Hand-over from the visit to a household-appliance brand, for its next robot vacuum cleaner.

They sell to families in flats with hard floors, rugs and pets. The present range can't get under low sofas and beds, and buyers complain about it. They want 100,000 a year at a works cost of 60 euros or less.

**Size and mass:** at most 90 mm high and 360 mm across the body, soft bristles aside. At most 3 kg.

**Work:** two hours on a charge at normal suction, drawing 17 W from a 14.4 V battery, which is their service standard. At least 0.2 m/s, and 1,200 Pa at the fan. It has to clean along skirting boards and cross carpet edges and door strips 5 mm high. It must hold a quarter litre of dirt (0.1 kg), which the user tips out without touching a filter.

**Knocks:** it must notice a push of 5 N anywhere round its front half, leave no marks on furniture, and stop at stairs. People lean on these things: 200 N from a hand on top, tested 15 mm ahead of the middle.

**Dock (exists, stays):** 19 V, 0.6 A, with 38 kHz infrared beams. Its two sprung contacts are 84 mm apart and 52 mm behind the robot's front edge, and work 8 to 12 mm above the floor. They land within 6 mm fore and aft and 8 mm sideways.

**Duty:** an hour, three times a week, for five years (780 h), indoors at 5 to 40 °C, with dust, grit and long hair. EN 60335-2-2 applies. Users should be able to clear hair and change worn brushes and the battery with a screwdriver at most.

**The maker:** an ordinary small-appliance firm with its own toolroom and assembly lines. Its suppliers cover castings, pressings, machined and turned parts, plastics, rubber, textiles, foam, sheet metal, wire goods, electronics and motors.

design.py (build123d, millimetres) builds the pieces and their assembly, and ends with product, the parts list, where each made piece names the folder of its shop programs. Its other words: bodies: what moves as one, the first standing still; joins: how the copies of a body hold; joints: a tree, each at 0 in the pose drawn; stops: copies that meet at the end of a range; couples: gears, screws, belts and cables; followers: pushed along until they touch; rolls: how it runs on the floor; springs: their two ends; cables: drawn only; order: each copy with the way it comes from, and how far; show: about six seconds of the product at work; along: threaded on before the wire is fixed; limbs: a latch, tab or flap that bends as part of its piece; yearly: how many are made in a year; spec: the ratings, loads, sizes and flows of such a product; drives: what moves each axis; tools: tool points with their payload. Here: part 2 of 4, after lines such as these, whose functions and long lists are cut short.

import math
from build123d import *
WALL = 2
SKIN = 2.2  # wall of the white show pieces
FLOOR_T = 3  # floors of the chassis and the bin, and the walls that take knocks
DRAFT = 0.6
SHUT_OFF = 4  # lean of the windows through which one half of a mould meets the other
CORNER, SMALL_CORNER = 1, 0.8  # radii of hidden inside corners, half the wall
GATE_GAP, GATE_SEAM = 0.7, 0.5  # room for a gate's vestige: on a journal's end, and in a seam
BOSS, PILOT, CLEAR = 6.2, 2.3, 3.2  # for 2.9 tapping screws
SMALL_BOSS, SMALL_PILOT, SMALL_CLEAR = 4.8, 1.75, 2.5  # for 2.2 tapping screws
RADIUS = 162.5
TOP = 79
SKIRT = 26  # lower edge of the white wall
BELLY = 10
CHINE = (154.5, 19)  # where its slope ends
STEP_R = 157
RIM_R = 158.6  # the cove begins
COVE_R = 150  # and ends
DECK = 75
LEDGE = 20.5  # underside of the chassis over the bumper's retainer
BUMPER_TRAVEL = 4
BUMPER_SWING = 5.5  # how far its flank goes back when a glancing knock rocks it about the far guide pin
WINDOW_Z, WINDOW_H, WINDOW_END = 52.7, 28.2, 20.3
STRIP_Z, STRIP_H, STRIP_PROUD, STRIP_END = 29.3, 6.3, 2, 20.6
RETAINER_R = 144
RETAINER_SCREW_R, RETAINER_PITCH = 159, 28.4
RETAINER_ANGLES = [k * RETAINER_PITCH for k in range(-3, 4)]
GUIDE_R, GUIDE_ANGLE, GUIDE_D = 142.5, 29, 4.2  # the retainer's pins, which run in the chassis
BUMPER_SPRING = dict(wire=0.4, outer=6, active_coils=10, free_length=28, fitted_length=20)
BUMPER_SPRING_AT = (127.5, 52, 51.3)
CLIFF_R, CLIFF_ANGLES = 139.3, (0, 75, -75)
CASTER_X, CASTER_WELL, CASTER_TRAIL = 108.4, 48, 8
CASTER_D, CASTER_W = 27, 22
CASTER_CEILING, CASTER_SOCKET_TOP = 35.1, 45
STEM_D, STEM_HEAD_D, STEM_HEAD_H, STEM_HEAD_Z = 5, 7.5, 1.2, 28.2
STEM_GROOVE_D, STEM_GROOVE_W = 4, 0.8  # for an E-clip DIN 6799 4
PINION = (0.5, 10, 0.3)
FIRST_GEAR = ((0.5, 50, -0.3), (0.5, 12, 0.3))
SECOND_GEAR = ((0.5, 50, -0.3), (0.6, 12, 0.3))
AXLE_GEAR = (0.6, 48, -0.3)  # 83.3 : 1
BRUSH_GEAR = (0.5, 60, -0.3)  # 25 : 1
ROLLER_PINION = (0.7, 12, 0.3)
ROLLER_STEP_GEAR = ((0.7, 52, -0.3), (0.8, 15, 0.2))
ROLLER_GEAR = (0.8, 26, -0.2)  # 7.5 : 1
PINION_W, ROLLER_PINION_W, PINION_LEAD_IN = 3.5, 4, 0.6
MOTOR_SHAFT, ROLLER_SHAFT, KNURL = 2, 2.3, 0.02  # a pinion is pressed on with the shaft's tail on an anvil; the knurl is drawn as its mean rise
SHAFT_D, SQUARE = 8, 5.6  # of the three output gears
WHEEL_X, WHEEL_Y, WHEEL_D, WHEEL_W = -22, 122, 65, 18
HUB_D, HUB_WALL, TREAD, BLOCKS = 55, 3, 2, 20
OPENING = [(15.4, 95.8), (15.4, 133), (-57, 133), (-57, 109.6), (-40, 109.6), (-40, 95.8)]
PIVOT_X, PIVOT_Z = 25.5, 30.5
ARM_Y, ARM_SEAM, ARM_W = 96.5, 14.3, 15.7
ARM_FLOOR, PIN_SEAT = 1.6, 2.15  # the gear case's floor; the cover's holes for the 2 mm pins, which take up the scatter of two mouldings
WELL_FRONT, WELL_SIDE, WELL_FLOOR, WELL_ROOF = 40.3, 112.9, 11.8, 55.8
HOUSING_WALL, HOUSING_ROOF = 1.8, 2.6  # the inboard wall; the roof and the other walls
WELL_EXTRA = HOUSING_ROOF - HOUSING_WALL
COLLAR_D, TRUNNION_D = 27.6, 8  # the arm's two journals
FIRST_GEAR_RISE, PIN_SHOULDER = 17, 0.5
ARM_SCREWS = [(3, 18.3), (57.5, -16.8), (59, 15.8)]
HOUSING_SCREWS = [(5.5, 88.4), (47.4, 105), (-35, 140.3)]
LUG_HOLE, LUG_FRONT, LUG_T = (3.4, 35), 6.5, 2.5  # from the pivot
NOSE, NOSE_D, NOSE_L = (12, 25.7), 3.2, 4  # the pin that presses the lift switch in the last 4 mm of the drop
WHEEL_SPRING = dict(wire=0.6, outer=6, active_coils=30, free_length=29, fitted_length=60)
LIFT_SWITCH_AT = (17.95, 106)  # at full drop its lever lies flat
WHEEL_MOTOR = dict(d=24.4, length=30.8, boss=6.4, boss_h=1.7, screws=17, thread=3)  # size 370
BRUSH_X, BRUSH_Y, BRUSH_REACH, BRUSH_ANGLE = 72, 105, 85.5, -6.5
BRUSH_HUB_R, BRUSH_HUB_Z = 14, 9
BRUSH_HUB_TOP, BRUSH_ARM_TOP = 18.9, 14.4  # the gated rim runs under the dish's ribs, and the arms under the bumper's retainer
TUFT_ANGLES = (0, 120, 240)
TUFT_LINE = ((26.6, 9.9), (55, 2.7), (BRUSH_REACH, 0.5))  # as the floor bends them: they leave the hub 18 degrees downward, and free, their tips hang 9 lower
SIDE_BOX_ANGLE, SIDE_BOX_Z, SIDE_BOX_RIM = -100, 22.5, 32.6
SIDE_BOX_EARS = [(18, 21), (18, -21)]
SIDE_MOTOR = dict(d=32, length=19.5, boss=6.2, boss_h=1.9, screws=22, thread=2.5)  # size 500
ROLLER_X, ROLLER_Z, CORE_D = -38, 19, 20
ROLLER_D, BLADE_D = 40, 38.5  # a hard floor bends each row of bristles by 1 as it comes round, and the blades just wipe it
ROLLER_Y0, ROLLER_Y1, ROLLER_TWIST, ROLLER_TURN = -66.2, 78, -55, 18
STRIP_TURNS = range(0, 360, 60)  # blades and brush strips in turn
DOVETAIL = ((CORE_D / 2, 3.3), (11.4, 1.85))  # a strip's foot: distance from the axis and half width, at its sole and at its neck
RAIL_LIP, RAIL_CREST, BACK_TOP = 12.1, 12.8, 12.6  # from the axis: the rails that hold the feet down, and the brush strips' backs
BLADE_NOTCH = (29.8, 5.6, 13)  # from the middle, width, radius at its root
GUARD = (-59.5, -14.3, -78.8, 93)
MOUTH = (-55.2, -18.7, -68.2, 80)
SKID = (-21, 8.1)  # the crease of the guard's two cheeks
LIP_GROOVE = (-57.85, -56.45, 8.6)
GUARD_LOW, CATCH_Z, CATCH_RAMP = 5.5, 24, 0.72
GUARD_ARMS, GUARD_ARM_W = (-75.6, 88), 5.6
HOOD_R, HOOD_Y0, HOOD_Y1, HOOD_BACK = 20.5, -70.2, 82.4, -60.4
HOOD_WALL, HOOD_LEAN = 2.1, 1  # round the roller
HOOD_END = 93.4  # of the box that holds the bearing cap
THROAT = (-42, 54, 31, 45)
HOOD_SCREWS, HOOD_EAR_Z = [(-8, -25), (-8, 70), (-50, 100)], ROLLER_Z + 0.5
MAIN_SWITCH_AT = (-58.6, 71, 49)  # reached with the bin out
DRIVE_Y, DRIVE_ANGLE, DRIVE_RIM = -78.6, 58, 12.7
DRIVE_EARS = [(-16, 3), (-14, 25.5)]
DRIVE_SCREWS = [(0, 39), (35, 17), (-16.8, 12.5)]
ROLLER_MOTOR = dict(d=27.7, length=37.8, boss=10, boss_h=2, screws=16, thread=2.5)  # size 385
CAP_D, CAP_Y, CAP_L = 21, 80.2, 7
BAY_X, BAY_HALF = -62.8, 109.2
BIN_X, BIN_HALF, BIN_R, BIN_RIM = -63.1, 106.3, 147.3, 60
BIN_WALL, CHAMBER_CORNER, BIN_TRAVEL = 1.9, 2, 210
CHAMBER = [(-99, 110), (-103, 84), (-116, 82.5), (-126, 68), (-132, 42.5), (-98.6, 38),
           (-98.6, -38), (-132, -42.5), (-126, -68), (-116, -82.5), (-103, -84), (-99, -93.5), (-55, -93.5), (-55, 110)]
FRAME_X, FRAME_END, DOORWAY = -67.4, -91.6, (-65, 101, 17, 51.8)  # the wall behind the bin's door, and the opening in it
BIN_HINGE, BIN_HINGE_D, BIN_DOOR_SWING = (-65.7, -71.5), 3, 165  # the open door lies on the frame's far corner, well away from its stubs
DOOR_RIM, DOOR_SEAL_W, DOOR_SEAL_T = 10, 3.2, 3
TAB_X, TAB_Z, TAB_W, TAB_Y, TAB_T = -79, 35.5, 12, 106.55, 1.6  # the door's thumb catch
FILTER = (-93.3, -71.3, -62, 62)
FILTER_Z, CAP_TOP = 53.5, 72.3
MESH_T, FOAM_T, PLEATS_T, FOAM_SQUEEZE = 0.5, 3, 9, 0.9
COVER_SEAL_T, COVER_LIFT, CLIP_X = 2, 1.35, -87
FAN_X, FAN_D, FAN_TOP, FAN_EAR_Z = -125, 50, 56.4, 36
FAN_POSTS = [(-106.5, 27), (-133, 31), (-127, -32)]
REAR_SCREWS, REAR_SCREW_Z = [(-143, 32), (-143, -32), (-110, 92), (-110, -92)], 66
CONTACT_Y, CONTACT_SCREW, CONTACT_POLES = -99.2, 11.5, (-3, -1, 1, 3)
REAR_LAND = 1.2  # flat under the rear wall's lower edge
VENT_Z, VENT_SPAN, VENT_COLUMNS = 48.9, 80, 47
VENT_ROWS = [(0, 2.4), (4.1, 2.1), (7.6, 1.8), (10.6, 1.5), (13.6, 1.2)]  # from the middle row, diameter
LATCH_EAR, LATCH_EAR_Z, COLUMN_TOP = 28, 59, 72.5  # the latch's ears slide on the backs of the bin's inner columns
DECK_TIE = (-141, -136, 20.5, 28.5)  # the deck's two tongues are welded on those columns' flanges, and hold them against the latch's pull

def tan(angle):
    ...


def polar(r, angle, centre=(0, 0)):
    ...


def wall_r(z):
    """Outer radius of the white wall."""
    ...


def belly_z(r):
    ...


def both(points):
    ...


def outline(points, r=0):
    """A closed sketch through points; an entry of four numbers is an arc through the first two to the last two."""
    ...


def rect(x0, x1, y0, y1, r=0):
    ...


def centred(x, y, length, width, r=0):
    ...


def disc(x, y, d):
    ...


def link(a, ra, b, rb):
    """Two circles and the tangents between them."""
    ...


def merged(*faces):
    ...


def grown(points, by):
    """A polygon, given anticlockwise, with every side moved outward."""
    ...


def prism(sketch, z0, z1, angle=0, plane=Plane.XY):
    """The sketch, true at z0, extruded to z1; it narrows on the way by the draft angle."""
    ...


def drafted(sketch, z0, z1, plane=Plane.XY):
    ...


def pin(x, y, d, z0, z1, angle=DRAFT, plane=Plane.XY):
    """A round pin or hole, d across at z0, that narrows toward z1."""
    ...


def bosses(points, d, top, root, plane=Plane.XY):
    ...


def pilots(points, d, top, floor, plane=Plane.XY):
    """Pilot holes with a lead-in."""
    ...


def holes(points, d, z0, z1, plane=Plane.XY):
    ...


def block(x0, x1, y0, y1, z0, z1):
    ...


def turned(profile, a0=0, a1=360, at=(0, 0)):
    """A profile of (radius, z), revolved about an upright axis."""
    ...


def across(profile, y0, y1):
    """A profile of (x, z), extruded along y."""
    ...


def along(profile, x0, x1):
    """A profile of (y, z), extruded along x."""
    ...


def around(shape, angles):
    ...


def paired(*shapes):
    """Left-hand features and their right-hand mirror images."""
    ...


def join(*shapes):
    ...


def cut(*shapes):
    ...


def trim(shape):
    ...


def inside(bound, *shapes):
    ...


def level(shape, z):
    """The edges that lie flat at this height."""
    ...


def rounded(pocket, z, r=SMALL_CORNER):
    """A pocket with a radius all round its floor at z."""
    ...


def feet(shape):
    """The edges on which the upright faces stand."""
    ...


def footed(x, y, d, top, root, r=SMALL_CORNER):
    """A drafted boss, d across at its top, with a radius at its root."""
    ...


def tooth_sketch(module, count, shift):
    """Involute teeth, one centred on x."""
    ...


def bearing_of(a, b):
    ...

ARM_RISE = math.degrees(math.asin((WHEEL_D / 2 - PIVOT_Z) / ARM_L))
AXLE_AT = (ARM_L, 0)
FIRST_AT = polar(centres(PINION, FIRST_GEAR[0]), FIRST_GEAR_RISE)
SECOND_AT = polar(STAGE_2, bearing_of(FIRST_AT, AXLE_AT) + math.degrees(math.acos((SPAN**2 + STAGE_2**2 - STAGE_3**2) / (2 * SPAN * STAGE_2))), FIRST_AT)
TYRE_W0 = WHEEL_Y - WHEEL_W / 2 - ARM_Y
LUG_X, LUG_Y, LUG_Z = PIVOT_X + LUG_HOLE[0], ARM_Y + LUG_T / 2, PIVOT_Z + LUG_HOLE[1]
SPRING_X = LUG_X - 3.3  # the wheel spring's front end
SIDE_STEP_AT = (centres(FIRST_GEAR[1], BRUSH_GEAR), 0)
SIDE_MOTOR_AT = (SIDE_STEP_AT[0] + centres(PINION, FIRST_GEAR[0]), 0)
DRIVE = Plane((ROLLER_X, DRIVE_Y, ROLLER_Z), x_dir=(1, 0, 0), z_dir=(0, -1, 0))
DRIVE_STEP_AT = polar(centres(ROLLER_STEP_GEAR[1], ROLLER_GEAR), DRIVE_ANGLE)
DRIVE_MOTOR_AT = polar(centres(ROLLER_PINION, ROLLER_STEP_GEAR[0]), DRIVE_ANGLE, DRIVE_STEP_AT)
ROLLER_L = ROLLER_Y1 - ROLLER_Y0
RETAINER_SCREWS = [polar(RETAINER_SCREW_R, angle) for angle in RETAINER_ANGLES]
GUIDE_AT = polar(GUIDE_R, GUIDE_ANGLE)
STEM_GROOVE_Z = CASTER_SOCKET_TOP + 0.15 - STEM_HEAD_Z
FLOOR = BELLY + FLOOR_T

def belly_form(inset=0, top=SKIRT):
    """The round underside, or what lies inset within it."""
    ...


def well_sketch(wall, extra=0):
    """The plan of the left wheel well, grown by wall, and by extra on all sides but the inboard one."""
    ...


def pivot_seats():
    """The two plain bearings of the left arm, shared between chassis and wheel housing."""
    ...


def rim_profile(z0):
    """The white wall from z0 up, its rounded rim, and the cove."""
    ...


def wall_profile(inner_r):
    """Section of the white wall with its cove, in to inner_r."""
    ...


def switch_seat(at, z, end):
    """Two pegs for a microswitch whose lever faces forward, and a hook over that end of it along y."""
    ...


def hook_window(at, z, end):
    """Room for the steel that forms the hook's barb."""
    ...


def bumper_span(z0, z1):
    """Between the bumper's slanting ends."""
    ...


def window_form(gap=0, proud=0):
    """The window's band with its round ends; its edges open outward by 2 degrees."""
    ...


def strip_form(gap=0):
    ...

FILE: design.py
def make_bumper():
    x, y, z = BUMPER_SPRING_AT
    seat = x + BUMPER_SPRING["fitted_length"]
    with BuildPart() as bumper:
        add(turned(wall_profile(146.5), -90, 90))
        trim(bumper_span(TOP + 1, SKIRT - 1))
        join(inside(turned([(0, SKIRT), (RADIUS - 1, SKIRT), (wall_r(77) - 1, 77), (COVE_R, DECK - 1), (0, DECK - 1)]),
                    around(prism(link((RETAINER_SCREW_R, 0), 1.95, (RADIUS + 2, 0), 1.95), STRIP_Z, TOP, -0.52), RETAINER_ANGLES),
                    paired(*[prism(rect(seat + 0.15, seat + 9, y + dy - 0.55, y + dy + 0.55), 37, TOP, -0.52) for dy in (-2.2, 2.2)])))  # screw ribs and spring seats
        cut(holes(RETAINER_SCREWS, 4.7, SKIRT - 1, STRIP_Z), pilots(RETAINER_SCREWS, SMALL_PILOT, STRIP_Z, 37))
        scoop = pin(WINDOW_END + 7.5, WINDOW_Z, 2 * 8.5, -159.4, -162, -78, Plane.XZ)
        cut(paired(scoop & block(0, WINDOW_END + 8, 150, 170, WINDOW_Z - WINDOW_H / 2, WINDOW_Z + WINDOW_H / 2)))
        cut(window_form(0.1, 2), strip_form(0.05))
    return bumper.part


def make_window():
    with BuildPart() as window:
        add(window_form())
    return window.part


def make_buffer_strip():
    with BuildPart() as buffer:
        add(strip_form())
    return buffer.part


def make_retainer():
    low, seat = belly_z(RETAINER_R), STRIP_Z - 1.3

    def notch(angle, grow):
        """Clears a cliff sensor over the bumper's whole travel, straight back or rocked."""
        _, tangential = polar(BUMPER_SWING, -angle)
        return Rot(0, 0, angle) * rect(130, 146.2 + BUMPER_TRAVEL + grow, -14.2 + min(tangential, 0) - grow, 14.2 + max(tangential, 0) + grow, 4 + grow)

    with BuildPart() as retainer:
        add(turned([(RETAINER_R, low), CHINE, (STEP_R, SKIRT), (160, SKIRT), (160.05, STRIP_Z), (STEP_R - 1.2, STRIP_Z),
                    (CHINE[0] - 1.4, CHINE[1] + 1.4), (RETAINER_R, low + 1.9)], -90, 90))
        trim(bumper_span(BELLY, STRIP_Z + 1))
        lips = turned([(RETAINER_R + 0.5, 12.5), (155, 12.5), (155, CHINE[1] + 1), (RETAINER_R + 0.5, low + 1)], -88, 88)
        join(inside(lips, [drafted(notch(angle, 1.5), 21, 12.5) for angle in CLIFF_ANGLES]), holes(RETAINER_SCREWS, 4.4, seat, STRIP_Z))
        cut([prism(notch(angle, 0), 12, 23, -DRAFT) for angle in CLIFF_ANGLES],
            paired(prism(link((BRUSH_X, BRUSH_Y), 20, (BRUSH_X + BUMPER_TRAVEL, BRUSH_Y), 20), 12, 22)))
        join(around(prism(rect(139.8, RETAINER_R + 1, -6, 6), low, low + 2.4), (GUIDE_ANGLE, -GUIDE_ANGLE)), [pin(x, y, GUIDE_D + 0.1, low + 1, LEDGE + 3.5) for x, y in both([GUIDE_AT])],
             around(prism(rect(RETAINER_R + 0.3, 147.5, -0.8, 0.8), low + 1.5, LEDGE - 0.2), (13, -13, 42, -42, 84, -84)))  # pads under the chassis' ledge
        cut(holes(RETAINER_SCREWS, 4.6, SKIRT - 1, seat), holes(RETAINER_SCREWS, SMALL_CLEAR, seat, STRIP_Z))
    return retainer.part


# ---------------------------------------------------------------- caster
def make_caster_cup():
    rim, r, half = 31, CASTER_WELL / 2 - 1.3, CASTER_W / 2 + 0.6
    form = lambda inset: turned([(0, 7.2 + inset), (12.5, 7.2 + inset), (19.3 - 0.65 * inset, 9.4 + 0.75 * inset, r - 0.25 - inset, 15.5), (r - inset, rim + inset), (0, rim + inset)])
    back = CASTER_TRAIL - CASTER_D / 2 - 0.8
    axle_z = CASTER_D / 2
    with BuildPart() as cup:
        add(form(0))
        cut(form(1.8))
        join(inside(form(0.9), prism(rect(back - 1.7, 30, -half - 1.7, half + 1.7, 3), 6, STEM_HEAD_Z + 1.8, DRAFT),
                    drafted(rect(CASTER_TRAIL - 3.6, CASTER_TRAIL + 3.6, -17.2, 17.2), 6, axle_z + 3.5)), bosses([(0, 0)], 9, CASTER_CEILING - 0.1, STEM_HEAD_Z + 1))
        cut(rounded(drafted(rect(back, 30, -half, half, 1.5), 6, STEM_HEAD_Z), STEM_HEAD_Z), pin(0, 0, STEM_D - 0.05, STEM_HEAD_Z - 1, CASTER_CEILING, 0))
        x = CASTER_TRAIL
        cut(across([(x - 1.9, 6), (x + 1.9, 6), (x + 1.26, axle_z - 1.4), (x + 1.26, axle_z - 0.84), (x, axle_z + 1.515, x - 1.26, axle_z - 0.84), (x - 1.26, axle_z - 1.4)], -15.3, 15.3))  # the axle snaps in
        cut(drafted(centred(x, 0, 7, CASTER_W + 3.6), 6, axle_z - 3.5))
        cut([block(-r, back - 1, y - 0.6, y + 0.6, 6, 14) - form(0.4) for y in (-8.5, 0, 8.5)])
    return cup.part


def make_caster_roller():
    r, half = CASTER_D / 2, CASTER_W / 2
    with BuildPart() as roller:
        add(turned([(1.6, 0), (1.72, -half), (r - 2.2, -half), (r, 0, r - 2.2, half), (1.72, half)]))
        cut([turned([(3.8, way * 1), (r - 4.2, way * 1), (r - 4, way * half), (3.6, way * half)]) for way in (1, -1)])
    return roller.part


def stem_profile():
    top, r, head = CASTER_SOCKET_TOP + 2.6 - STEM_HEAD_Z, STEM_D / 2, STEM_HEAD_D / 2
    return [(0, -STEM_HEAD_H), (head - 0.25, -STEM_HEAD_H), (head, 0.25 - STEM_HEAD_H), (head, 0), (r, 0), (r, top - 0.4), (r - 0.4, top), (0, top)]


def make_caster_stem():
    low, high = STEM_GROOVE_Z, STEM_GROOVE_Z + STEM_GROOVE_W
    with BuildPart() as stem:
        add(turned(stem_profile()))
        cut(turned([(STEM_GROOVE_D / 2, low), (STEM_D, low), (STEM_D, high), (STEM_GROOVE_D / 2, high)]))
    return stem.part


# ---------------------------------------------------------------- gears
def make_pinion(gear=PINION, width=PINION_W, shaft=MOTOR_SHAFT):
    with BuildPart() as pinion:
        add(prism(tooth_sketch(*gear), 0, width))
        cut(holes([(0, 0)], shaft, 0, width), pin(0, 0, shaft + PINION_LEAD_IN, 0, 0.4, 45))
    return pinion.part


def make_roller_pinion():
    return make_pinion(ROLLER_PINION, ROLLER_PINION_W, ROLLER_SHAFT)


def step_gear(gears, wheel_w, pinion_w, pin_d):
    with BuildPart() as gear:
        add(prism(tooth_sketch(*gears[0]), 0, wheel_w))
        add(prism(tooth_sketch(*gears[1]), wheel_w, wheel_w + pinion_w))
        small, large = (module * count / 2 for module, count, _ in gears[::-1])
        cut(turned([(small + 1.4, wheel_w), (small + 1.6, 1.6), (large - 2.8, 1.6), (large - 2.6, wheel_w)]), holes([(0, 0)], pin_d + 0.12, 0, wheel_w + pinion_w))
    return gear.part


def make_first_gear():
    return step_gear(FIRST_GEAR, 2.5, 3.8, 2)


def make_second_gear():
    return step_gear(SECOND_GEAR, 3, 5.5, 2)


def make_roller_step_gear():
    return step_gear(ROLLER_STEP_GEAR, 3.6, 5.8, 3)


def square(grow=0):
    return centred(0, 0, SQUARE + 2 * grow, SQUARE + 2 * grow, 0.4)


def make_axle_gear():
    """Along z as it lies in the arm: journal, teeth, shaft, square end."""
    with BuildPart() as gear:
        add(prism(tooth_sketch(*AXLE_GEAR), 8.6, 13.4))
        cut(turned([(5.4, 13.4), (5.6, 10.8), (11.2, 10.8), (11.4, 13.4)]))
        join(pin(0, 0, 7, 8.6, ARM_FLOOR + GATE_GAP), pin(0, 0, SHAFT_D, 13.4, 24.2), drafted(square(), 24.2, 30))
        cut(pin(0, 0, 3.8, ARM_FLOOR + GATE_GAP, 19), pilots([(0, 0)], PILOT, 30, 21))
    return gear.part


def make_brush_gear():
    with BuildPart() as gear:
        add(prism(tooth_sketch(*BRUSH_GEAR), 24.5, 27.7))
        cut(turned([(5, 27.7), (5.2, 26.3), (12, 26.3), (12.2, 27.7)]))
        join(pin(0, 0, 6, 27.7, SIDE_BOX_RIM - GATE_GAP), pin(0, 0, SHAFT_D, 24.5, 18.6), drafted(square(), 18.6, 13.5))
        cut(pin(0, 0, 3.2, SIDE_BOX_RIM, 24), pilots([(0, 0)], PILOT, 13.5, 22.2))
    return gear.part


def make_roller_gear():
    with BuildPart() as gear:
        add(prism(tooth_sketch(*ROLLER_GEAR), 2.4, 7.7))
        join(pin(0, 0, 10.4, -1, 2.4, -DRAFT), pin(0, 0, SHAFT_D + 0.07, -1, -6, 0.55), drafted(square(), -6, -15))  # seat of a bearing 688
        cut(pin(0, 0, 12.6, 7.7, 4.6), pin(0, 0, 5.6, 4.6, 0.6), pin(0, 0, 3, 0.6, -13))
    return gear.part


def motor_holes(motor, at, angle, z0, z1):
    """Its boss's pilot and two clearance holes."""
    return holes([at], motor["boss"] + 0.1, z0, z1) + holes(motor_screws(motor, at, angle), motor["thread"] + 0.3, z0, z1)


def motor_screws(motor, at, angle):
    return [polar(motor["screws"] / 2, angle + turn, at) for turn in (0, 180)]


# ---------------------------------------------------------------- drive wheels
def arm_sketch(inset):
    return merged(link((0, 0), 14 - inset, SECOND_AT, 15.2 - inset), disc(*FIRST_AT, 31.2 - 2 * inset), link(SECOND_AT, 15.2 - inset, AXLE_AT, 17.3 - inset))


def make_left_gear_case():
    floor = ARM_FLOOR
    hole_x, hole_y = -LUG_HOLE[0], LUG_HOLE[1]
    nose = (-NOSE[0], NOSE[1])
    lug = merged(outline([(-LUG_FRONT, 8), (4, 8), (4, 20), (hole_x + 3, hole_y - 3), (hole_x + 3, hole_y), (hole_x, hole_y + 3.05, -LUG_FRONT, hole_y)]), link((-2, 21), 5, nose, 2))
    with BuildPart() as case:
        add(drafted(arm_sketch(0), 0, ARM_SEAM))
        join([pin(x, y, 7.8, 0, ARM_SEAM) for x, y in ARM_SCREWS], Rot(0, 0, -ARM_RISE) * (prism(lug, 0, LUG_T) - pin(hole_x, hole_y, 2.4, 0, LUG_T, 0)),
             Rot(0, 0, -ARM_RISE) * pin(*nose, NOSE_D, LUG_T, LUG_T + NOSE_L))
        cut(rounded(prism(arm_sketch(1.8), floor, ARM_SEAM + 1, -DRAFT), floor))
        join(pin(0, 0, COLLAR_D, 0, -4), pin(*FIRST_AT, 5, floor, 1.95, 0), footed(*SECOND_AT, 4.2, 4.95, floor), footed(*AXLE_AT, 10.45, 8.45, floor) - pin(*SECOND_AT, 27, 4.8, 9, -DRAFT))
        cut(rounded(pin(0, 0, WHEEL_MOTOR["d"] + 0.4, -4, 0), 0), motor_holes(WHEEL_MOTOR, (0, 0), FIRST_GEAR_RISE + 90, 0, floor), pin(*AXLE_AT, 7.2, 8.5, floor),
            holes([FIRST_AT, SECOND_AT], 1.98, PIN_SHOULDER, 3.2), pin(*SECOND_AT, 1.98, 3.2, 5, -2), holes([FIRST_AT, SECOND_AT], 1.2, 0, PIN_SHOULDER),
            [pin(x, y, 4.8, 0, 7) for x, y in ARM_SCREWS], [pin(x, y, 5.2, ARM_SEAM, 8.6) for x, y in ARM_SCREWS], holes(ARM_SCREWS, SMALL_CLEAR, 7, 8.6))
    return case.part


def make_left_gear_cover():
    inner = ARM_SEAM - 0.5
    with BuildPart() as cover:
        add(prism(merged(arm_sketch(0.15), disc(*AXLE_AT, 43), *[disc(x, y, 7.5) for x, y in ARM_SCREWS]), ARM_SEAM, ARM_W))
        join(prism(arm_sketch(1.8), inner, ARM_SEAM), [pin(x, y, 5, ARM_SEAM, 8.6) for x, y in ARM_SCREWS],  # the lap and three dowels locate it
             pin(*FIRST_AT, 5, inner, 8.6), pin(*AXLE_AT, 12.4, ARM_W, 24), pin(0, 0, TRUNNION_D, ARM_W, 19.2))
        cut(pilots(ARM_SCREWS, SMALL_PILOT, 8.6, 14.4), pin(*FIRST_AT, PIN_SEAT, 14.7, 8.6, -0.55), pin(*SECOND_AT, PIN_SEAT, inner, 14.7, 0),
            pin(*AXLE_AT, SHAFT_D + 0.22, inner, 24), pin(0, 0, 4.4, 19.2, ARM_W))
    return cover.part


def wheel_housing_form(inset):
    roof = inset * HOUSING_ROOF / HOUSING_WALL
    y0, y1 = OPENING[3][1] - 2 + inset, OPENING[1][1] + 4
    with BuildPart() as form:
        add(drafted(well_sketch(2 - inset, WELL_EXTRA + inset - roof), PIVOT_Z - inset, TOP))
        arch = pin(WHEEL_X + 1.2, 27.5, 82.8 - 2 * roof, -y0 + 1, -y1, 0, Plane.XZ) & drafted(rect(-70, 30, y0, y1), PIVOT_Z - inset, TOP)
        trim(arch + block(roof - 43.3, 50, 90, WELL_SIDE + 3.1 - roof, PIVOT_Z - inset, WELL_ROOF - roof))
    return form.part


def wheel_housing_core():
    """The steel inside the left housing; it stands out through the bearing seats with leaning ends."""
    ends = prism(rect(0, 2 * PIVOT_X, OPENING[0][1] - 2.9, WELL_SIDE + 3.15), PIVOT_Z, WELL_ROOF, SHUT_OFF)
    return wheel_housing_form(0.1).fuse(*inside(ends, pivot_seats()))


def make_left_wheel_housing():
    """Closes the wheel well and the arm's bearings from above."""
    under, nose = WELL_ROOF - HOUSING_ROOF, PIVOT_X + NOSE[0]
    peg = SPRING_X - WHEEL_SPRING["fitted_length"] - 1.9
    with BuildPart() as housing:
        add(wheel_housing_form(0))
        join([prism(link(at, 3.6, (at[0] + dx, at[1] + dy), 3.6), PIVOT_Z, PIVOT_Z + WALL) for at, (dx, dy) in zip(HOUSING_SCREWS, ((0, 5.6), (-5.4, 0), (0, -5.7)))])
        cut(wheel_housing_form(HOUSING_WALL), pivot_seats(), holes(HOUSING_SCREWS, CLEAR, PIVOT_Z, PIVOT_Z + WALL),
            block(PIVOT_X - 15.5, nose, ARM_Y - 0.4, ARM_Y + LUG_T + 0.4, under - 0.1, TOP), block(nose - 5.5, nose + 2.5, ARM_Y - 0.4, ARM_Y + LUG_T + NOSE_L + 0.5, under - 0.1, TOP),
            hook_window(LIFT_SWITCH_AT, WELL_ROOF, 1))
        join(prism(centred(WHEEL_X, ARM_Y + 3, 2, 8), under + 0.5, WHEEL_D / 2 + 17.3),  # the arm's upper stop
             pin(peg, LUG_Y, 3.6, LUG_Z + 3.3, WELL_ROOF - 0.5, -DRAFT), drafted(centred(peg, LUG_Y, 9, 1.4), WELL_ROOF - 0.5, LUG_Z - 3.2), switch_seat(LIFT_SWITCH_AT, WELL_ROOF, 1))
    return housing.part


def mirrored(left):
    with BuildPart() as right:
        add(left.mirror(Plane.XZ))
    return right.part


def make_right_gear_case():
    return mirrored(make_left_gear_case())


def make_right_gear_cover():
    return mirrored(make_left_gear_cover())


def make_right_wheel_housing():
    return mirrored(make_left_wheel_housing())

def hub_form():
    """The hub's outside, with the ribs that key the tyre."""
    return pin(0, 0, HUB_D, 0, WHEEL_W).fuse(*around(drafted(rect(HUB_D / 2 - 1, HUB_D / 2 + 0.9, -1.2, 1.2), 0, WHEEL_W - 3), range(0, 360, 36)))


def make_wheel_hub():
    socket, seat, web = 24.3 - TYRE_W0, 30 - TYRE_W0, WHEEL_W - HUB_WALL
    with BuildPart() as hub:
        add(hub_form())
        cut(rounded(pin(0, 0, HUB_D - 2 * HUB_WALL, 0, web), web, HUB_WALL / 2))
        join(footed(0, 0, 11, socket, web, HUB_WALL / 2), around(drafted(rect(5, HUB_D / 2 - 1, -0.7, 0.7), WHEEL_W - 1, socket + 2), range(0, 360, 60)))
        cut(drafted(square(0.06), socket, seat), pin(0, 0, 7, WHEEL_W, seat + 1.8), holes([(0, 0)], CLEAR, seat, WHEEL_W))
    return hub.part


def make_tyre():
    r, mid, pitch = WHEEL_D / 2, WHEEL_W / 2, 360 / BLOCKS
    gap = outline([polar(r - TREAD, -3.4), polar(r + 1, -4), polar(r + 1, 4), polar(r - TREAD, 3.4)])
    with BuildPart() as tyre:
        add(turned([(20, 0), (r - 0.9, 0), (r - 0.3, 0.7), (r, mid, r - 0.3, WHEEL_W - 0.7), (r - 0.9, WHEEL_W), (20, WHEEL_W)]))
        cut(around(prism(gap, -1, mid), [pitch * (k + 0.5) for k in range(BLOCKS)]), around(prism(gap, mid, WHEEL_W + 1), [pitch * k for k in range(BLOCKS)]))
        cut(hub_form())
    return tyre.part


# ---------------------------------------------------------------- side brushes
def side_box_sketch(inset):
    return link((0, 0), 17.5 - inset, SIDE_MOTOR_AT, 16.2 - inset)


def side_box_ears():
    return link(SIDE_BOX_EARS[0], 3.7, SIDE_BOX_EARS[1], 3.7)


def make_side_gear_case():
    floor = SIDE_BOX_Z + 1.6
    with BuildPart() as case:
        add(drafted(side_box_sketch(0), SIDE_BOX_RIM, SIDE_BOX_Z))
        add(prism(side_box_ears(), SIDE_BOX_RIM - 1.8, SIDE_BOX_RIM))
        cut(rounded(drafted(side_box_sketch(1.6), SIDE_BOX_RIM, floor), floor))
        join(holes([(0, 0)], 12, LEDGE, floor + 0.25), holes([SIDE_STEP_AT], 4.6, SIDE_BOX_Z, floor + 0.15))
        cut(pin(0, 0, SHAFT_D + 0.2, floor + 0.3, LEDGE - 0.1), holes([SIDE_STEP_AT], 1.97, SIDE_BOX_Z + PIN_SHOULDER, floor + 1), holes([SIDE_STEP_AT], 1.2, SIDE_BOX_Z, floor),
            holes(SIDE_BOX_EARS, CLEAR, SIDE_BOX_RIM - 2, SIDE_BOX_RIM))
    return case.part


def make_side_gear_cover():
    top = SIDE_BOX_RIM + WALL
    with BuildPart() as cover:
        add(prism(merged(side_box_sketch(0), side_box_ears()), SIDE_BOX_RIM, top))
        join(prism(side_box_sketch(1.7), SIDE_BOX_RIM - 1.2, SIDE_BOX_RIM) - prism(side_box_sketch(2.65), SIDE_BOX_RIM - 2, SIDE_BOX_RIM),
             pin(0, 0, 9, SIDE_BOX_RIM, 27.9), pin(*SIDE_STEP_AT, 5, SIDE_BOX_RIM, 30.9))
        cut(pin(0, 0, 6.2, 27.9, SIDE_BOX_RIM), holes([SIDE_STEP_AT], 2.06, 30.9, 33.3), motor_holes(SIDE_MOTOR, SIDE_MOTOR_AT, 90, SIDE_BOX_RIM, top), holes(SIDE_BOX_EARS, CLEAR, SIDE_BOX_RIM, top))
    return cover.part


def make_tuft():
    (r0, z0), (r1, z1), (r2, z2) = TUFT_LINE
    root, neck, strands, spread = 23, 46, 9, 12.6
    side = [(root, z0 + 2.4), (r0, z0 + 1.2), (r1, z1 + 0.85, r2 + 1, z2 + 0.4), (r2 + 1, z2 - 0.45), (r1, z1 - 0.85, r0, z0 - 1.2), (root, z0)]
    fan = [(root, -2.2), (neck - 8, -2), (62, -3.9, *polar(r2, -spread / 2))]
    for k in range(1, strands):
        a = spread * (k / strands - 0.5)
        fan += [polar(r2 - k % 2, a - 0.2), (56 + 5 * (k % 3), a * (0.42 + 0.085 * (k % 3))), polar(r2 - (k + 1) % 2, a + 0.2)]
    fan += [polar(r2, spread / 2), (62, 3.9, neck - 8, 2), (root, 2.2)]
    with BuildPart() as tuft:
        add(across(side, -12, 12))
        trim(prism(outline(fan), -1, 15))
    return tuft.part


def make_brush_hub():
    r, z, top = BRUSH_HUB_R, BRUSH_HUB_Z, BRUSH_HUB_TOP
    arm = across([(10, 15.6), (19, BRUSH_ARM_TOP), (23.5, 13.7, 26.4, 12.6), (26.8, 9.8), (26.4, 7.6), (22.8, 9.2, 19, 10.9), (10, 11.6)], -5, 5) & prism(outline([(9, -4.9), (18, -3.2), (28, -3.2), (28, 3.2), (18, 3.2), (9, 4.9)]), 5, 20)
    nose = across([(4, z), (12, z + 0.4), (17, 12.5), (17, 14.5), (4, 14.5)], -6, 6) & prism(link((5, 0), 5, (14.5, 0), 2.4), 5, 20)
    with BuildPart() as hub:
        add(turned([(0, z), (6, z), (11, z + 1.6, r, 13.8), (r - 0.1, top), (0, top)]))
        join(around(arm, TUFT_ANGLES), around(nose, [180]))
        cut(turned([(5.9, top), (6.1, z + 3.2), (9.8, z + 3.2), (r - 1.9, 14.6), (r - 1.7, top)]), holes([(0, 0)], 12, 18.5, top))
        cut(drafted(square(0.06), 18.5, 13.5), pin(0, 0, 10, z - 0.1, 11.7, 25), holes([(0, 0)], CLEAR, z, 14), around(make_tuft(), TUFT_ANGLES))
    return hub.part


def make_felt_washer():
    """Keeps hair out of the side brush's bearing."""
    with BuildPart() as washer:
        add(turned([(SHAFT_D / 2 + 0.1, 0), (8.5, 0), (8.5, 2), (SHAFT_D / 2 + 0.1, 2)]))
    return washer.part


# ---------------------------------------------------------------- roller
def hood_form(inset):
    r, wall = HOOD_R + (0 if inset else HOOD_WALL), 1.8 - inset
    low = FLOOR - inset
    half, rise = polar(r, HOOD_LEAN)
    foot = half + (ROLLER_Z + rise - low) * tan(HOOD_LEAN)
    section = [(ROLLER_X + foot, low), (ROLLER_X + half, ROLLER_Z + rise), (ROLLER_X, ROLLER_Z + r, ROLLER_X - half, ROLLER_Z + rise), (ROLLER_X - foot, low)]
    with BuildPart() as form:
        add(across(section, -80, 90))
        trim(drafted(rect(-70, 0, HOOD_Y0 - wall, HOOD_Y1 + wall), low, 50))
        roof = THROAT[3] + 4.5 - inset
        throat = drafted(rect(HOOD_BACK + inset - 0.8 * (inset == 0), ROLLER_X - inset, THROAT[0] - 4 + inset, THROAT[1] + 4 - inset), low, roof)
        if inset:  # the inside corners are round
            fillet(form.faces().filter_by(Axis.Y, tolerance=1).edges() - level(form.part, low), CORNER)
            throat = throat.fillet(CORNER, throat.edges() - level(throat, low))
        add(throat)
    return form.part


def hood_ears():
    roots = [(-17, y) for _, y in HOOD_SCREWS[:2]] + [(-46, 92)]
    return [link(at, 3.6, root, 3.6) for at, root in zip(HOOD_SCREWS, roots)]


def make_roller_housing():
    """Hood over the roller, with the suction throat."""
    x, y, z = MAIN_SWITCH_AT
    cheek = CAP_D / 2 + 0.2
    end = HOOD_Y0 - 1.8
    with BuildPart() as housing:
        add(hood_form(0))
        join(drafted(rect(ROLLER_X - cheek - 1.8, ROLLER_X + cheek + 1.8, HOOD_Y1, HOOD_END), FLOOR, ROLLER_Z + cheek + 1.8),  # holds the bearing cap
             across([(x, 25), (x + 2, 25), (x + 1.6, z + 9), (x, z + 9)], y - 10, y + 10) & drafted(rect(-70, -50, y - 10, y + 10), 25, z + 9),  # main switch panel
             drafted(rect(-59, -44, end, end + 2.2), 27, 49.5),
             bosses(DRIVE_EARS, BOSS, 0, DRIVE_Y - end - 0.8, DRIVE),
             [prism(ear, HOOD_EAR_Z, HOOD_EAR_Z + WALL) for ear in hood_ears()])
        cut(hood_form(1.8), drafted(rect(ROLLER_X - cheek, ROLLER_X + cheek, HOOD_Y1 - 1, 91.7), FLOOR - 1, ROLLER_Z + cheek), block(-70, HOOD_BACK, -60, 60, 0, 60))
        cut(prism(rect(THROAT[0], THROAT[1], THROAT[2], THROAT[3], 3), -62, -58, 0, Plane.YZ), prism(centred(y, z, 13.6, 8.5), x - 1, x + 3, 0, Plane.YZ),
            pin(0, 0, 20.3, 0, -10, 0, DRIVE), pilots(DRIVE_EARS, PILOT, 0, -9.5, DRIVE), holes(HOOD_SCREWS, CLEAR, HOOD_EAR_Z, HOOD_EAR_Z + WALL))
    return housing.part


def drive_sketch(inset):
    return merged(disc(0, 0, 26.6 - 2 * inset), link(DRIVE_STEP_AT, 20.9 - inset, DRIVE_MOTOR_AT, 14 - inset))


def drive_lugs(r):
    """Reach from the case's outline to the cover's screws."""
    return [link(at, r, polar(6, bearing_of(at, DRIVE_STEP_AT), at), r) for at in DRIVE_SCREWS]


def make_roller_gear_case():
    """Its lowest arc is the bulge in the belly."""
    ears = [link(at, 3.5, polar(7, bearing_of(at, DRIVE_STEP_AT), at), 3.5) for at in DRIVE_EARS]
    with BuildPart() as case:
        add(drafted(drive_sketch(0), 0, DRIVE_RIM))
        join([drafted(sketch, 0, WALL) for sketch in ears + drive_lugs(2.9)], bosses(DRIVE_SCREWS, SMALL_BOSS, 11, 1), pin(0, 0, 20, 0, -8), pin(*DRIVE_STEP_AT, 6, 0, -1.5))
        cut(rounded(prism(drive_sketch(1.7), WALL, DRIVE_RIM + 1, -DRAFT), WALL))
        join(pin(*DRIVE_STEP_AT, 6, WALL, 2.25, 0))
        cut(pin(0, 0, 16.08, WALL, -6, 0.55), holes([(0, 0)], 13.4, -8, -6), holes([DRIVE_STEP_AT], 2.97, -0.7, 3),  # seat of a bearing 688, which the gear shuts in
            motor_holes(ROLLER_MOTOR, DRIVE_MOTOR_AT, DRIVE_ANGLE + 90, 0, WALL), holes(DRIVE_EARS, CLEAR, 0, WALL), pilots(DRIVE_SCREWS, SMALL_PILOT, 11, WALL))
    return case.part


def make_roller_gear_cover():
    top = DRIVE_RIM + 1.7
    with BuildPart() as cover:
        add(prism(merged(drive_sketch(0.15), *drive_lugs(3.8)), DRIVE_RIM, top))
        join(prism(drive_sketch(1.7), DRIVE_RIM - 0.4, DRIVE_RIM), bosses(DRIVE_SCREWS, 6.9, 11, DRIVE_RIM), holes([DRIVE_STEP_AT], 6, 11.95, DRIVE_RIM))
        cut(holes(DRIVE_SCREWS, 4.8, 12.4, top), holes(DRIVE_SCREWS, SMALL_CLEAR, 11, top), holes([DRIVE_STEP_AT], 3.06, 11, 13.5))
    return cover.part


def core_section(grow=0):
    return outline([polar((CORE_D / 2 + grow) / math.cos(math.pi / 6), turn + 30) for turn in STRIP_TURNS])


def make_roller_core():
    """A hexagonal tube, twisted to a V, along z from its middle: a strip lies on each flat, and a rail straddles each corner."""
    half, r = ROLLER_L / 2, CORE_D / 2
    with BuildPart() as core:
        join(vee(core_section(), ROLLER_L))
        cut([turned([(0, way), (r - 2.5, way), (r - 1.8, way * half), (0, way * half)]) for way in (1, -1)])
        cut([drafted(centred(0, 0, 2.4, 2 * r - 2.3), way * half, way * (half - 3)) for way in (1, -1)])  # keyways for the end plugs
    return core.part


def rail_side():
    """Half of a rail's section, from the core's corner on x round to its crest."""
    (sole, foot), (top, neck) = DOVETAIL
    seen_from_strip = [(sole + 0.03, (sole + 0.03) * tan(30)), (sole + 0.03, foot + 0.03), (top + 0.03, neck + 0.03), (RAIL_LIP, neck + 0.03), (RAIL_LIP, 4), polar(RAIL_CREST, 30)]
    return [polar(math.hypot(*p), bearing_of((0, 0), p) - 30) for p in seen_from_strip]


def make_roller_rail():
    side = rail_side()
    with BuildPart() as rail:
        join(vee(outline([*side, *((x, -y) for x, y in side[-2:0:-1])]), ROLLER_L - 0.2))
    return rail.part


def roller_plug(flange_d):
    """Its flange lies on z = 0 and below; it is keyed in the core, and solvent-bonded."""
    bore = CORE_D / 2 - 1.8
    return [pin(0, 0, flange_d, -1.4, 0, 0), pin(0, 0, 2 * bore - 0.06, 0, 8, 0.56), prism(centred(0, 0, 2.2, CORE_D - 2.5), 0, 2.8)]


def make_drive_plug():
    with BuildPart() as plug:
        join(roller_plug(26))
        cut(drafted(square(0.15), -1.4, 4.5), turned([(5.2, 8), (5.3, 3), (6.5, 3), (6.6, 8)]), pin(0, 0, 7.6, 8, 6))
        cut(turned([(8.9, 0), (8.9, -GATE_SEAM), (10.8, -GATE_SEAM), (10.8, 0)]))  # takes spare solvent, and the core's gate mark
    return plug.part


def make_idler_plug():
    with BuildPart() as plug:
        join(roller_plug(CORE_D + 0.6), pin(0, 0, 4.3, -2.6, -1.4, -20))
        cut(turned([(3.2, 8), (3.4, 1), (6.3, 1), (6.5, 8)]), pin(0, 0, 2.95, -2.6, 5, 0))
    return plug.part


def make_bearing_cap():
    """Along z from the roller's end."""
    r = CAP_D / 2
    form = lambda inset: outline([(r - inset, 0), (r - inset, r - inset), (inset - r, r - inset), (inset - r, 0), (0, inset - r, r - inset, 0)])
    with BuildPart() as cap:
        add(drafted(form(0), 0, CAP_L))
        cut(rounded(drafted(form(1.6).fillet_2d(CORNER, form(1.6).vertices().group_by(Axis.Y)[-1]), 0, CAP_L - 1.6), CAP_L - 1.6))
        join(footed(0, 0, 10.4, 0, CAP_L - 1.6))
        cut(pin(0, 0, 6.95, 0, 3.4, 0), pin(0, 0, 5.4, 3.4, CAP_L - 1.6, 0))  # seat of a bearing 683
    return cap.part


def vee(sketch, length):
    """A section swept along the roller in a V."""
    half = Solid.extrude_linear_with_rotation(Rot(0, 0, -ROLLER_TWIST / 2) * sketch, (0, 0, 0), (0, 0, length / 2), ROLLER_TWIST * length / ROLLER_L)
    return [half, half.mirror(Plane.XY)]


def strip_section(*above):
    """A strip's dovetail foot, and the corners of one side of what stands on it."""
    (sole, foot), neck = DOVETAIL
    side = [(sole + 0.02, foot - 0.4), (sole + 0.4, foot - 0.4), neck, *above]
    return outline([*side, *((x, -y) for x, y in side[::-1])])


def make_roller_blade():
    place, width, root = BLADE_NOTCH
    notch = link((root + width / 2, place), width / 2, (ROLLER_D, place), width / 2)
    with BuildPart() as blade:
        join(vee(strip_section((RAIL_LIP + 0.3, 0.8), (BLADE_D / 2, 0.45)), ROLLER_L - 1))
        cut([prism(sketch, -8, 8, 0, Plane.XZ) for sketch in (notch, Pos(0, -2 * place) * notch)])
    return blade.part


def make_bristle_back():
    with BuildPart() as back:
        join(vee(strip_section((BACK_TOP, DOVETAIL[1][1])), ROLLER_L - 1))
    return back.part


def make_bristles():
    """A row of tufts on a thin web."""
    root, tip, count = BACK_TOP + 0.03, ROLLER_D / 2, 44
    pitch = (ROLLER_L - 1) / count
    with BuildPart() as row:
        for k in range(count):
            z = pitch * (k + 0.5 - count / 2)
            turn = ROLLER_TWIST * (abs(z) / ROLLER_L * 2 - 0.5)
            comb = outline([(root, z - pitch / 2), (root + 1, z - pitch / 2), (tip, z - 0.4 * pitch), (tip, z - 0.1 * pitch), (root + 2, z), (tip, z + 0.1 * pitch),
                            (tip, z + 0.4 * pitch), (root + 1, z + pitch / 2), (root, z + pitch / 2)])
            add(Rot(0, 0, turn) * prism(comb, -1, 1, 0, Plane.XZ), clean=False)
    return row.part


def guard_form(inset, crease=()):
    x0, x1, y0, y1 = GUARD
    under = [(x1 + 1, 10), *crease, (-46.6, GUARD_LOW), (-57.5, GUARD_LOW), (x0 - 1, 7.4)]
    top = FLOOR - 0.05 + inset
    return across([(x, z + inset) for x, z in under] + [(x0 - 1, top), (x1 + 1, top)], -90, 100) & drafted(rect(x0 + 0.25 + 0.7 * inset, x1 - 0.25 - 0.7 * inset, y0 + 0.25 + inset, y1 - GATE_SEAM - inset), top, 4)


def catch_taper(y):
    """A catch of the guard narrows toward its tip, and so does the steel under its barb."""
    return prism(centred(ROLLER_X, y, 60, GUARD_ARM_W), FLOOR - 0.5, CATCH_Z + 4, SHUT_OFF)


def make_roller_guard():
    (x0, x1, _, _), (rear, front, roof) = GUARD, LIP_GROOVE
    with BuildPart() as guard:
        add(guard_form(0, [SKID]))
        cut(guard_form(WALL), across([(x1 + 1, 10), (SKID[0], 8.95), (SKID[0], 4), (x1 + 1, 4)], *MOUTH[2:]))
        join(across([(rear - 0.6, 7), (MOUTH[0], 7), (MOUTH[0], 8), (MOUTH[0] - 0.9, roof + 1.4), (rear - 0.6, roof + 1.4)], MOUTH[2] - 3.5, MOUTH[3] + 3.5))  # bar over the lip's groove
        cut(prism(rect(*MOUTH), 4, FLOOR), block(rear, front, MOUTH[2] - 2.2, MOUTH[3] + 2.2, 4, roof), pin(0, 0, 20.6, 1, -9, 0, DRIVE),
            pin(ROLLER_X, ROLLER_Z, CAP_D + 0.4, -MOUTH[3], -CAP_Y - CAP_L - 0.3, 0, Plane.XZ))
        for edge, way in ((x1 - 0.25, 1), (x0 + 0.25, -1)):  # four catches, whose ramps let go at a pull of about 25 N
            barb = CATCH_Z + CATCH_RAMP
            arm = [(-0.3, FLOOR - 0.5), (0, FLOOR - 0.05), (0.12, barb - 1), (1.12, barb), (1.1, barb + 0.4), (-0.2, barb + 2.8), (-1.1, barb + 2.8), (-1.3, FLOOR - 0.5)]
            join([across([(edge + way * dx, z) for dx, z in arm], y - GUARD_ARM_W, y + GUARD_ARM_W) & catch_taper(y) for y in GUARD_ARMS])
        join(drafted(centred(ROLLER_X, CAP_Y + CAP_L + 1.1, 10, 1.6), 8, 16))  # keeps the roller on its drive
    return guard.part


LIP = [(LIP_GROOVE[0], LIP_GROOVE[2]), (LIP_GROOVE[0], GUARD_LOW - 0.9), (-55.9, GUARD_LOW - 0.9), (-53.9, 0), (-53.3, 0), (-54.4, GUARD_LOW),
       (LIP_GROOVE[1], GUARD_LOW), (LIP_GROOVE[1], LIP_GROOVE[2])]  # its tongue stands in the guard's groove, and its edge wipes the floor


def make_guard_lip():
    with BuildPart() as lip:
        add(across(LIP, MOUTH[2] - 2, MOUTH[3] + 2))
    return lip.part


def make_throat_seal():
    y0, y1, z0, z1 = THROAT
    with BuildPart() as seal:
        add(prism(centred(0, 0, y1 - y0 + 8, z1 - z0 + 8, 4), 0, 4))
        cut(prism(centred(0, 0, y1 - y0, z1 - z0, 3), 0, 4))
    return seal.part


# ---------------------------------------------------------------- bin
def door_recess():
    return block(FRAME_X, BIN_X + 1, FRAME_END, BIN_HALF + 1, FLOOR, BIN_RIM + 1)


def make_bin():
    """Dirt chamber with its doorway in front, fan behind it, a wire channel at the right. Only its underside shows."""
    box = block(-200, BIN_X, -BIN_HALF, BIN_HALF, 0, TOP)
    room = grown(CHAMBER, -BIN_WALL)
    room = [(min(x, FRAME_X - BIN_WALL), min(y, BIN_HALF - BIN_WALL)) for x, y in room]
    channel = [(-55, -92), (BIN_X - BIN_WALL, -92), (BIN_X - BIN_WALL, 1.5 - BIN_HALF), (-99, 1.5 - BIN_HALF), (-99, -110), (-55, -110)]
    dirt = (drafted(outline(room, CHAMBER_CORNER), BIN_RIM + 0.1, BELLY - 1) & belly_form(FLOOR_T, TOP)).solid()
    with BuildPart() as tub:
        add(belly_form() - belly_form(FLOOR_T, SKIRT + 1))
        join(inside(belly_form(FLOOR_T / 2, TOP), prism(outline(CHAMBER, CHAMBER_CORNER), BIN_RIM, BELLY, -DRAFT)))
        fillet(feet(tub.part), CORNER)
        trim(box & pin(0, 0, 2 * BIN_R, 0, TOP, 0))
        cut(dirt.fillet(CORNER, feet(dirt)))
        columns = [prism(rect(x + 0.1, x + 1.7, *sorted((y - math.copysign(inner, y), y + math.copysign(4.4, y)))), top, BELLY, -0.55)
                   for (x, y), (inner, top) in zip(REAR_SCREWS, 2 * [(9.5, COLUMN_TOP)] + 2 * [(4.4, REAR_SCREW_Z + 4)])]
        (x, y), (x_outer, y_outer) = REAR_SCREWS[::2]  # flanges stiffen the inner columns, and ribs tie the outer ones to the chamber
        columns += paired(*[prism(rect(x + 0.8, x + depth, y0, y0 + 1.5), BIN_RIM, BELLY, -0.55) for y0, depth in ((y - 9, 4.8), (y + 2.4, 4.2))])
        columns += [rib - drafted(outline(room), BIN_RIM + 0.1, BELLY - 1) for rib in paired(prism(rect(x_outer + 1, -100, y_outer - 3.9, y_outer - 2.4), BIN_RIM, BELLY, -0.55))]
        posts = bosses(FAN_POSTS, 7, FAN_EAR_Z - 3.1, BELLY) + bosses(FAN_POSTS, 4.9, FAN_EAR_Z + 1.6, FAN_EAR_Z - 4) + bosses([(BIN_X - CONTACT_SCREW, CONTACT_Y)], SMALL_BOSS, SKIRT, BELLY)
        join(inside(box & belly_form(FLOOR_T / 2, TOP) & pin(0, 0, 2 * BIN_R - 0.2, 0, TOP, 0), prism(outline(channel), BIN_RIM, BELLY, -DRAFT), columns, posts))
        cut(door_recess(), prism(rect(*DOORWAY, 2), BIN_X, FRAME_X - 3, 0, Plane.YZ), holes([BIN_HINGE], BIN_HINGE_D + 0.3, BELLY - 1, FLOOR))
        join(drafted(outline([(TAB_X, BIN_HALF - 0.5), (TAB_X + 4, BIN_HALF - 0.5), (TAB_X + 0.5, BIN_HALF + 0.9), (TAB_X, BIN_HALF + 0.9)]), TAB_Z - 2.2, TAB_Z + 2.2))  # barb for the door
        join(paired(block(-95, FRAME_X - 0.6, BIN_HALF - 0.5, BAY_HALF + 1.7, SKIRT + 0.1, SKIRT + 2.4), block(-92, FRAME_X - 0.6, BIN_HALF - 0.5, BAY_HALF - 0.4, 20, 22),  # rails
                    along([(BIN_HALF - 0.5, 52), (BIN_HALF + 0.75, 52), (BIN_HALF + 0.75, 52.5), (BIN_HALF - 0.5, 54.6)], CLIP_X - 4, CLIP_X + 4)))  # catches for the cover
        cut(prism(rect(CONTACT_Y - 4.6, CONTACT_Y + 4.6, SKIRT, SKIRT + 5.2), BIN_X + 1, BIN_X - 2.8, 0, Plane.YZ),
            [along([(y - 1.7, COLUMN_TOP + 1), (y - 1.6, REAR_SCREW_Z), (y, REAR_SCREW_Z - 1.6, y + 1.6, REAR_SCREW_Z), (y + 1.7, COLUMN_TOP + 1)], x - 1, x + 3) for x, y in REAR_SCREWS],
            pilots(FAN_POSTS, PILOT, FAN_EAR_Z + 1.6, FLOOR + 2), pilots([(BIN_X - CONTACT_SCREW, CONTACT_Y)], SMALL_PILOT, SKIRT, 16))
    return tub.part


def doorway_sketch(grow):
    y0, y1, z0, z1 = DOORWAY
    return rect(y0 - grow, y1 + grow, z0 - grow, z1 + grow, max(2 + grow, 0.5))


def tab_window():
    return block(TAB_X - 0.1, TAB_X + 4, BIN_HALF, BAY_HALF + 1, TAB_Z - 2.5, TAB_Z + 2.5)


def make_bin_door():
    """Most of the bin's front, with the inlet."""
    (x, y), r, back = BIN_HINGE, BIN_HINGE_D / 2, BIN_X - SKIN
    low, high, outer = FLOOR + 0.1, BIN_RIM - 0.2, TAB_Y + TAB_T
    heel = polar(r, BIN_DOOR_SWING - 180, BIN_HINGE)  # the slant that starts here lies along the frame when the door is open
    plan = outline([heel, (BIN_X, heel[1] + (BIN_X - heel[0]) / tan(180 - BIN_DOOR_SWING)), (BIN_X, BIN_HALF), (back, BIN_HALF), (back, y + 2.8),
                    polar(r, 150, BIN_HINGE), (x, y - r, *heel)])
    tab = outline([(BIN_X, BIN_HALF - 1), (BIN_X, outer - 0.1), (TAB_X - 3, outer + 0.1), (TAB_X - 8, outer + 0.65), (TAB_X - 8, TAB_Y + 1.05), (TAB_X - 3, TAB_Y + 0.15),
                   (back, TAB_Y - 0.05), (back, BIN_HALF - 1)])
    with BuildPart() as door:
        add(prism(plan, low, high))
        join(pin(x, y, BIN_HINGE_D, low, BELLY + 0.4, 0), pin(x, y, BIN_HINGE_D, high, BIN_RIM + SKIN - 0.1, 0),
             drafted(doorway_sketch(-1), back, back - DOOR_RIM, Plane.YZ) - prism(doorway_sketch(-2.6), back, back - DOOR_RIM - 1, -DRAFT, Plane.YZ),  # a deep rim keeps it flat on its seal
             prism(tab, TAB_Z - TAB_W / 2, TAB_Z + TAB_W / 2) & drafted(centred(BIN_HALF, TAB_Z, 10, TAB_W), BIN_X, TAB_X - 9, Plane.YZ))
        cut(prism(rect(*THROAT, 3), BIN_X + 1, back - 1, 0, Plane.YZ), tab_window())
    return door.part


def make_door_seal():
    with BuildPart() as seal:
        add(prism(doorway_sketch(0.2 + DOOR_SEAL_W), 0, DOOR_SEAL_T))
        cut(prism(doorway_sketch(0.2), 0, DOOR_SEAL_T))
    return seal.part


def filter_sketch(grow):
    x0, x1, y0, y1 = FILTER
    return rect(x0 - grow, x1 + grow, y0 - grow, y1 + grow, 1.5 + max(grow, 0))


def make_bin_deck():
    """Welded on the dirt chamber's rim."""
    plan = [(x, side * y) for side, step in ((1, 1), (-1, -1)) for x, y in [(BIN_X, BIN_HALF), (-99.2, BIN_HALF), (-104, 86), (-118, 84), (-128, 68), (-137, 45), (-137.5, 11)][::step]]
    play = BIN_WALL + 0.3
    spigot = [(min(x, FRAME_X - play), min(y, BIN_HALF - play)) for x, y in grown(CHAMBER, -play)]
    x0, x1, y0, y1 = FILTER
    with BuildPart() as deck:
        add(prism(merged(outline(plan), disc(FAN_X, 0, 32)), BIN_RIM, BIN_RIM + SKIN))
        join(prism(outline(spigot, CHAMBER_CORNER), BIN_RIM - 2.5, BIN_RIM) - prism(outline(grown(spigot, -1.4), CORNER), BIN_RIM - 3, BIN_RIM), drafted(filter_sketch(1.5), BIN_RIM, FILTER_Z - 1.5),
             block(x0 - 2.8, x0, -40, 40, BIN_RIM - 2.5, BIN_RIM), paired(block(*DECK_TIE, BIN_RIM, BIN_RIM + SKIN)))
        cut(prism(filter_sketch(0), FILTER_Z, BIN_RIM + 3, -DRAFT), holes([(FAN_X, 0)], 22, BIN_RIM - 1, BIN_RIM + 3), holes([BIN_HINGE], BIN_HINGE_D + 0.3, BIN_RIM, BIN_RIM + 3))
        cell = (y1 - y0 - 2) / 5
        cut([block(x0 + 2, x1 - 2, y0 + 2 + k * cell, y0 + (k + 1) * cell, FILTER_Z - 2, FILTER_Z) for k in range(5)])
    return deck.part


def cover_sketch(inset):
    x0, x1, y0, y1 = FILTER
    return merged(rect(x0 - 4 + inset, x1 + 4 - inset, y0 - 4 + inset, y1 + 4 - inset, 4 - inset), link((FAN_X, 0), 14.5 - inset, (x0 + 5, 0), 20.5 - inset))


def make_bin_cover():
    """Leads the cleaned air from the filter to the fan."""
    x0, x1, _, y1 = FILTER
    seat, back, front, end = BIN_RIM + SKIN + COVER_LIFT, CLIP_X - 7, CLIP_X + 7, BIN_HALF + 1.8
    pleats = FILTER_Z + MESH_T + FOAM_T - FOAM_SQUEEZE + PLEATS_T
    clip = [(BIN_HALF - 3, seat), (BIN_HALF - 3, seat - COVER_LIFT), (BIN_HALF + 0.15, seat - COVER_LIFT), (BIN_HALF + 0.3, 50.5),
            (BIN_HALF + 1.1, 46.5), (BIN_HALF + 1.15, 43), (end + 0.7, 43), (end + 0.7, 46.5), (end, 50.5), (end, seat)]
    web = [(y1, seat + 1), (y1, CAP_TOP - 0.5), (y1 + 6, CAP_TOP - 0.5), (end - 1, seat + 3), (end - 0.9, seat + 1)]
    with BuildPart() as cover:
        add(drafted(cover_sketch(0), seat, CAP_TOP))
        join(block(back, front, -end, end, seat, seat + 1.8),
             paired(*[along(web, x - 1, x + 1) & drafted(centred(x, 0, 1.8, 300), seat, CAP_TOP) for x in (CLIP_X - 4, CLIP_X + 4)]))  # the arms and their webs
        cut(rounded(drafted(cover_sketch(1.6), seat, CAP_TOP - 1.6), CAP_TOP - 1.6))
        join(paired(along(clip, back, front) & drafted(rect(back, front, 100, 115), seat, 42)),
             [drafted(rect(x, x + 10, y - 0.7, y + 0.7), CAP_TOP - 1, pleats) for x in (x0 - 3, x1 - 7) for y in (-45, 45)])  # ribs press the filter on its foam
        cut(paired(block(CLIP_X - 4.3, CLIP_X + 4.3, BIN_HALF, BIN_HALF + 3, 52, 55)))
    return cover.part


def make_cover_seal():
    with BuildPart() as seal:
        add(prism(cover_sketch(-1.2), 0, COVER_SEAL_T))
        cut(prism(cover_sketch(2.8), 0, COVER_SEAL_T))
    return seal.part


def filter_sheet(thickness):
    x0, x1, y0, y1 = FILTER
    with BuildPart() as sheet:
        add(prism(centred(0, 0, x1 - x0 - 0.2, y1 - y0 - 0.2, 1.5), 0, thickness))
    return sheet.part


def make_filter_mesh():
    return filter_sheet(MESH_T)


def make_filter_foam():
    return filter_sheet(FOAM_T)


def make_pleated_filter():
    x0, x1, y0, y1 = FILTER
    half, count = (y1 - y0) / 2 - 1.5, 30
    crests = [(-half + k * half / count, 8.2 if k % 2 else 1) for k in range(2 * count + 1)]
    with BuildPart() as element:
        add(filter_sheet(PLEATS_T))
        cut(prism(centred(0, 0, x1 - x0 - 3, 2 * half), 0, PLEATS_T))
        join(along(crests + [(y, z - 0.8) for y, z in crests[::-1]], (x0 - x1) / 2 + 1, (x1 - x0) / 2 - 1))
    return element.part


def make_inlet_flap():
    """Hangs behind the inlet, and is drawn open by the air."""
    y0, y1, z0, z1 = THROAT
    with BuildPart() as flap:
        add(prism(rect((y0 - y1) / 2 - 2, (y1 - y0) / 2 + 2, z0 - z1 - 1.5, 3.7, 1.5), 0, 0.5))
    return flap.part


def make_fan_seal():
    with BuildPart() as seal:
        add(turned([(11, 0), (15.5, 0), (15.5, 5), (11, 5)]))
    return seal.part


def make_battery_pad():
    with BuildPart() as pad:
        add(prism(centred(0, 0, 28, 36, 2), 0, 2))
    return pad.part


def rear_profile():
    """The rear wall's outside, from the bin's floor up."""
    r = BIN_R + 0.1
    return [(r, belly_z(r + REAR_LAND)), (r + REAR_LAND, belly_z(r + REAR_LAND)), CHINE, (STEP_R, SKIRT - 0.2), *rim_profile(SKIRT)[:3], (RIM_R, TOP - 0.08), (155.5, 76.2, COVE_R, DECK)]


def vents():
    """Each vent's place on the outside of the rear wall, its diameter and its depth; the middle ones run on past the latch spring's shelf."""
    found = []
    for k in range(VENT_COLUMNS):
        fade = min(k, VENT_COLUMNS - 1 - k)  # the holes shrink toward the ends
        for dz, d in VENT_ROWS:
            for level in {VENT_Z + dz, VENT_Z - dz}:
                found.append((*polar(wall_r(level), 180 + VENT_SPAN * (k / (VENT_COLUMNS - 1) - 0.5)), level, min(d, 1.2 + 0.4 * fade), 12 if fade >= VENT_COLUMNS // 2 - 1 else 5))
    return found
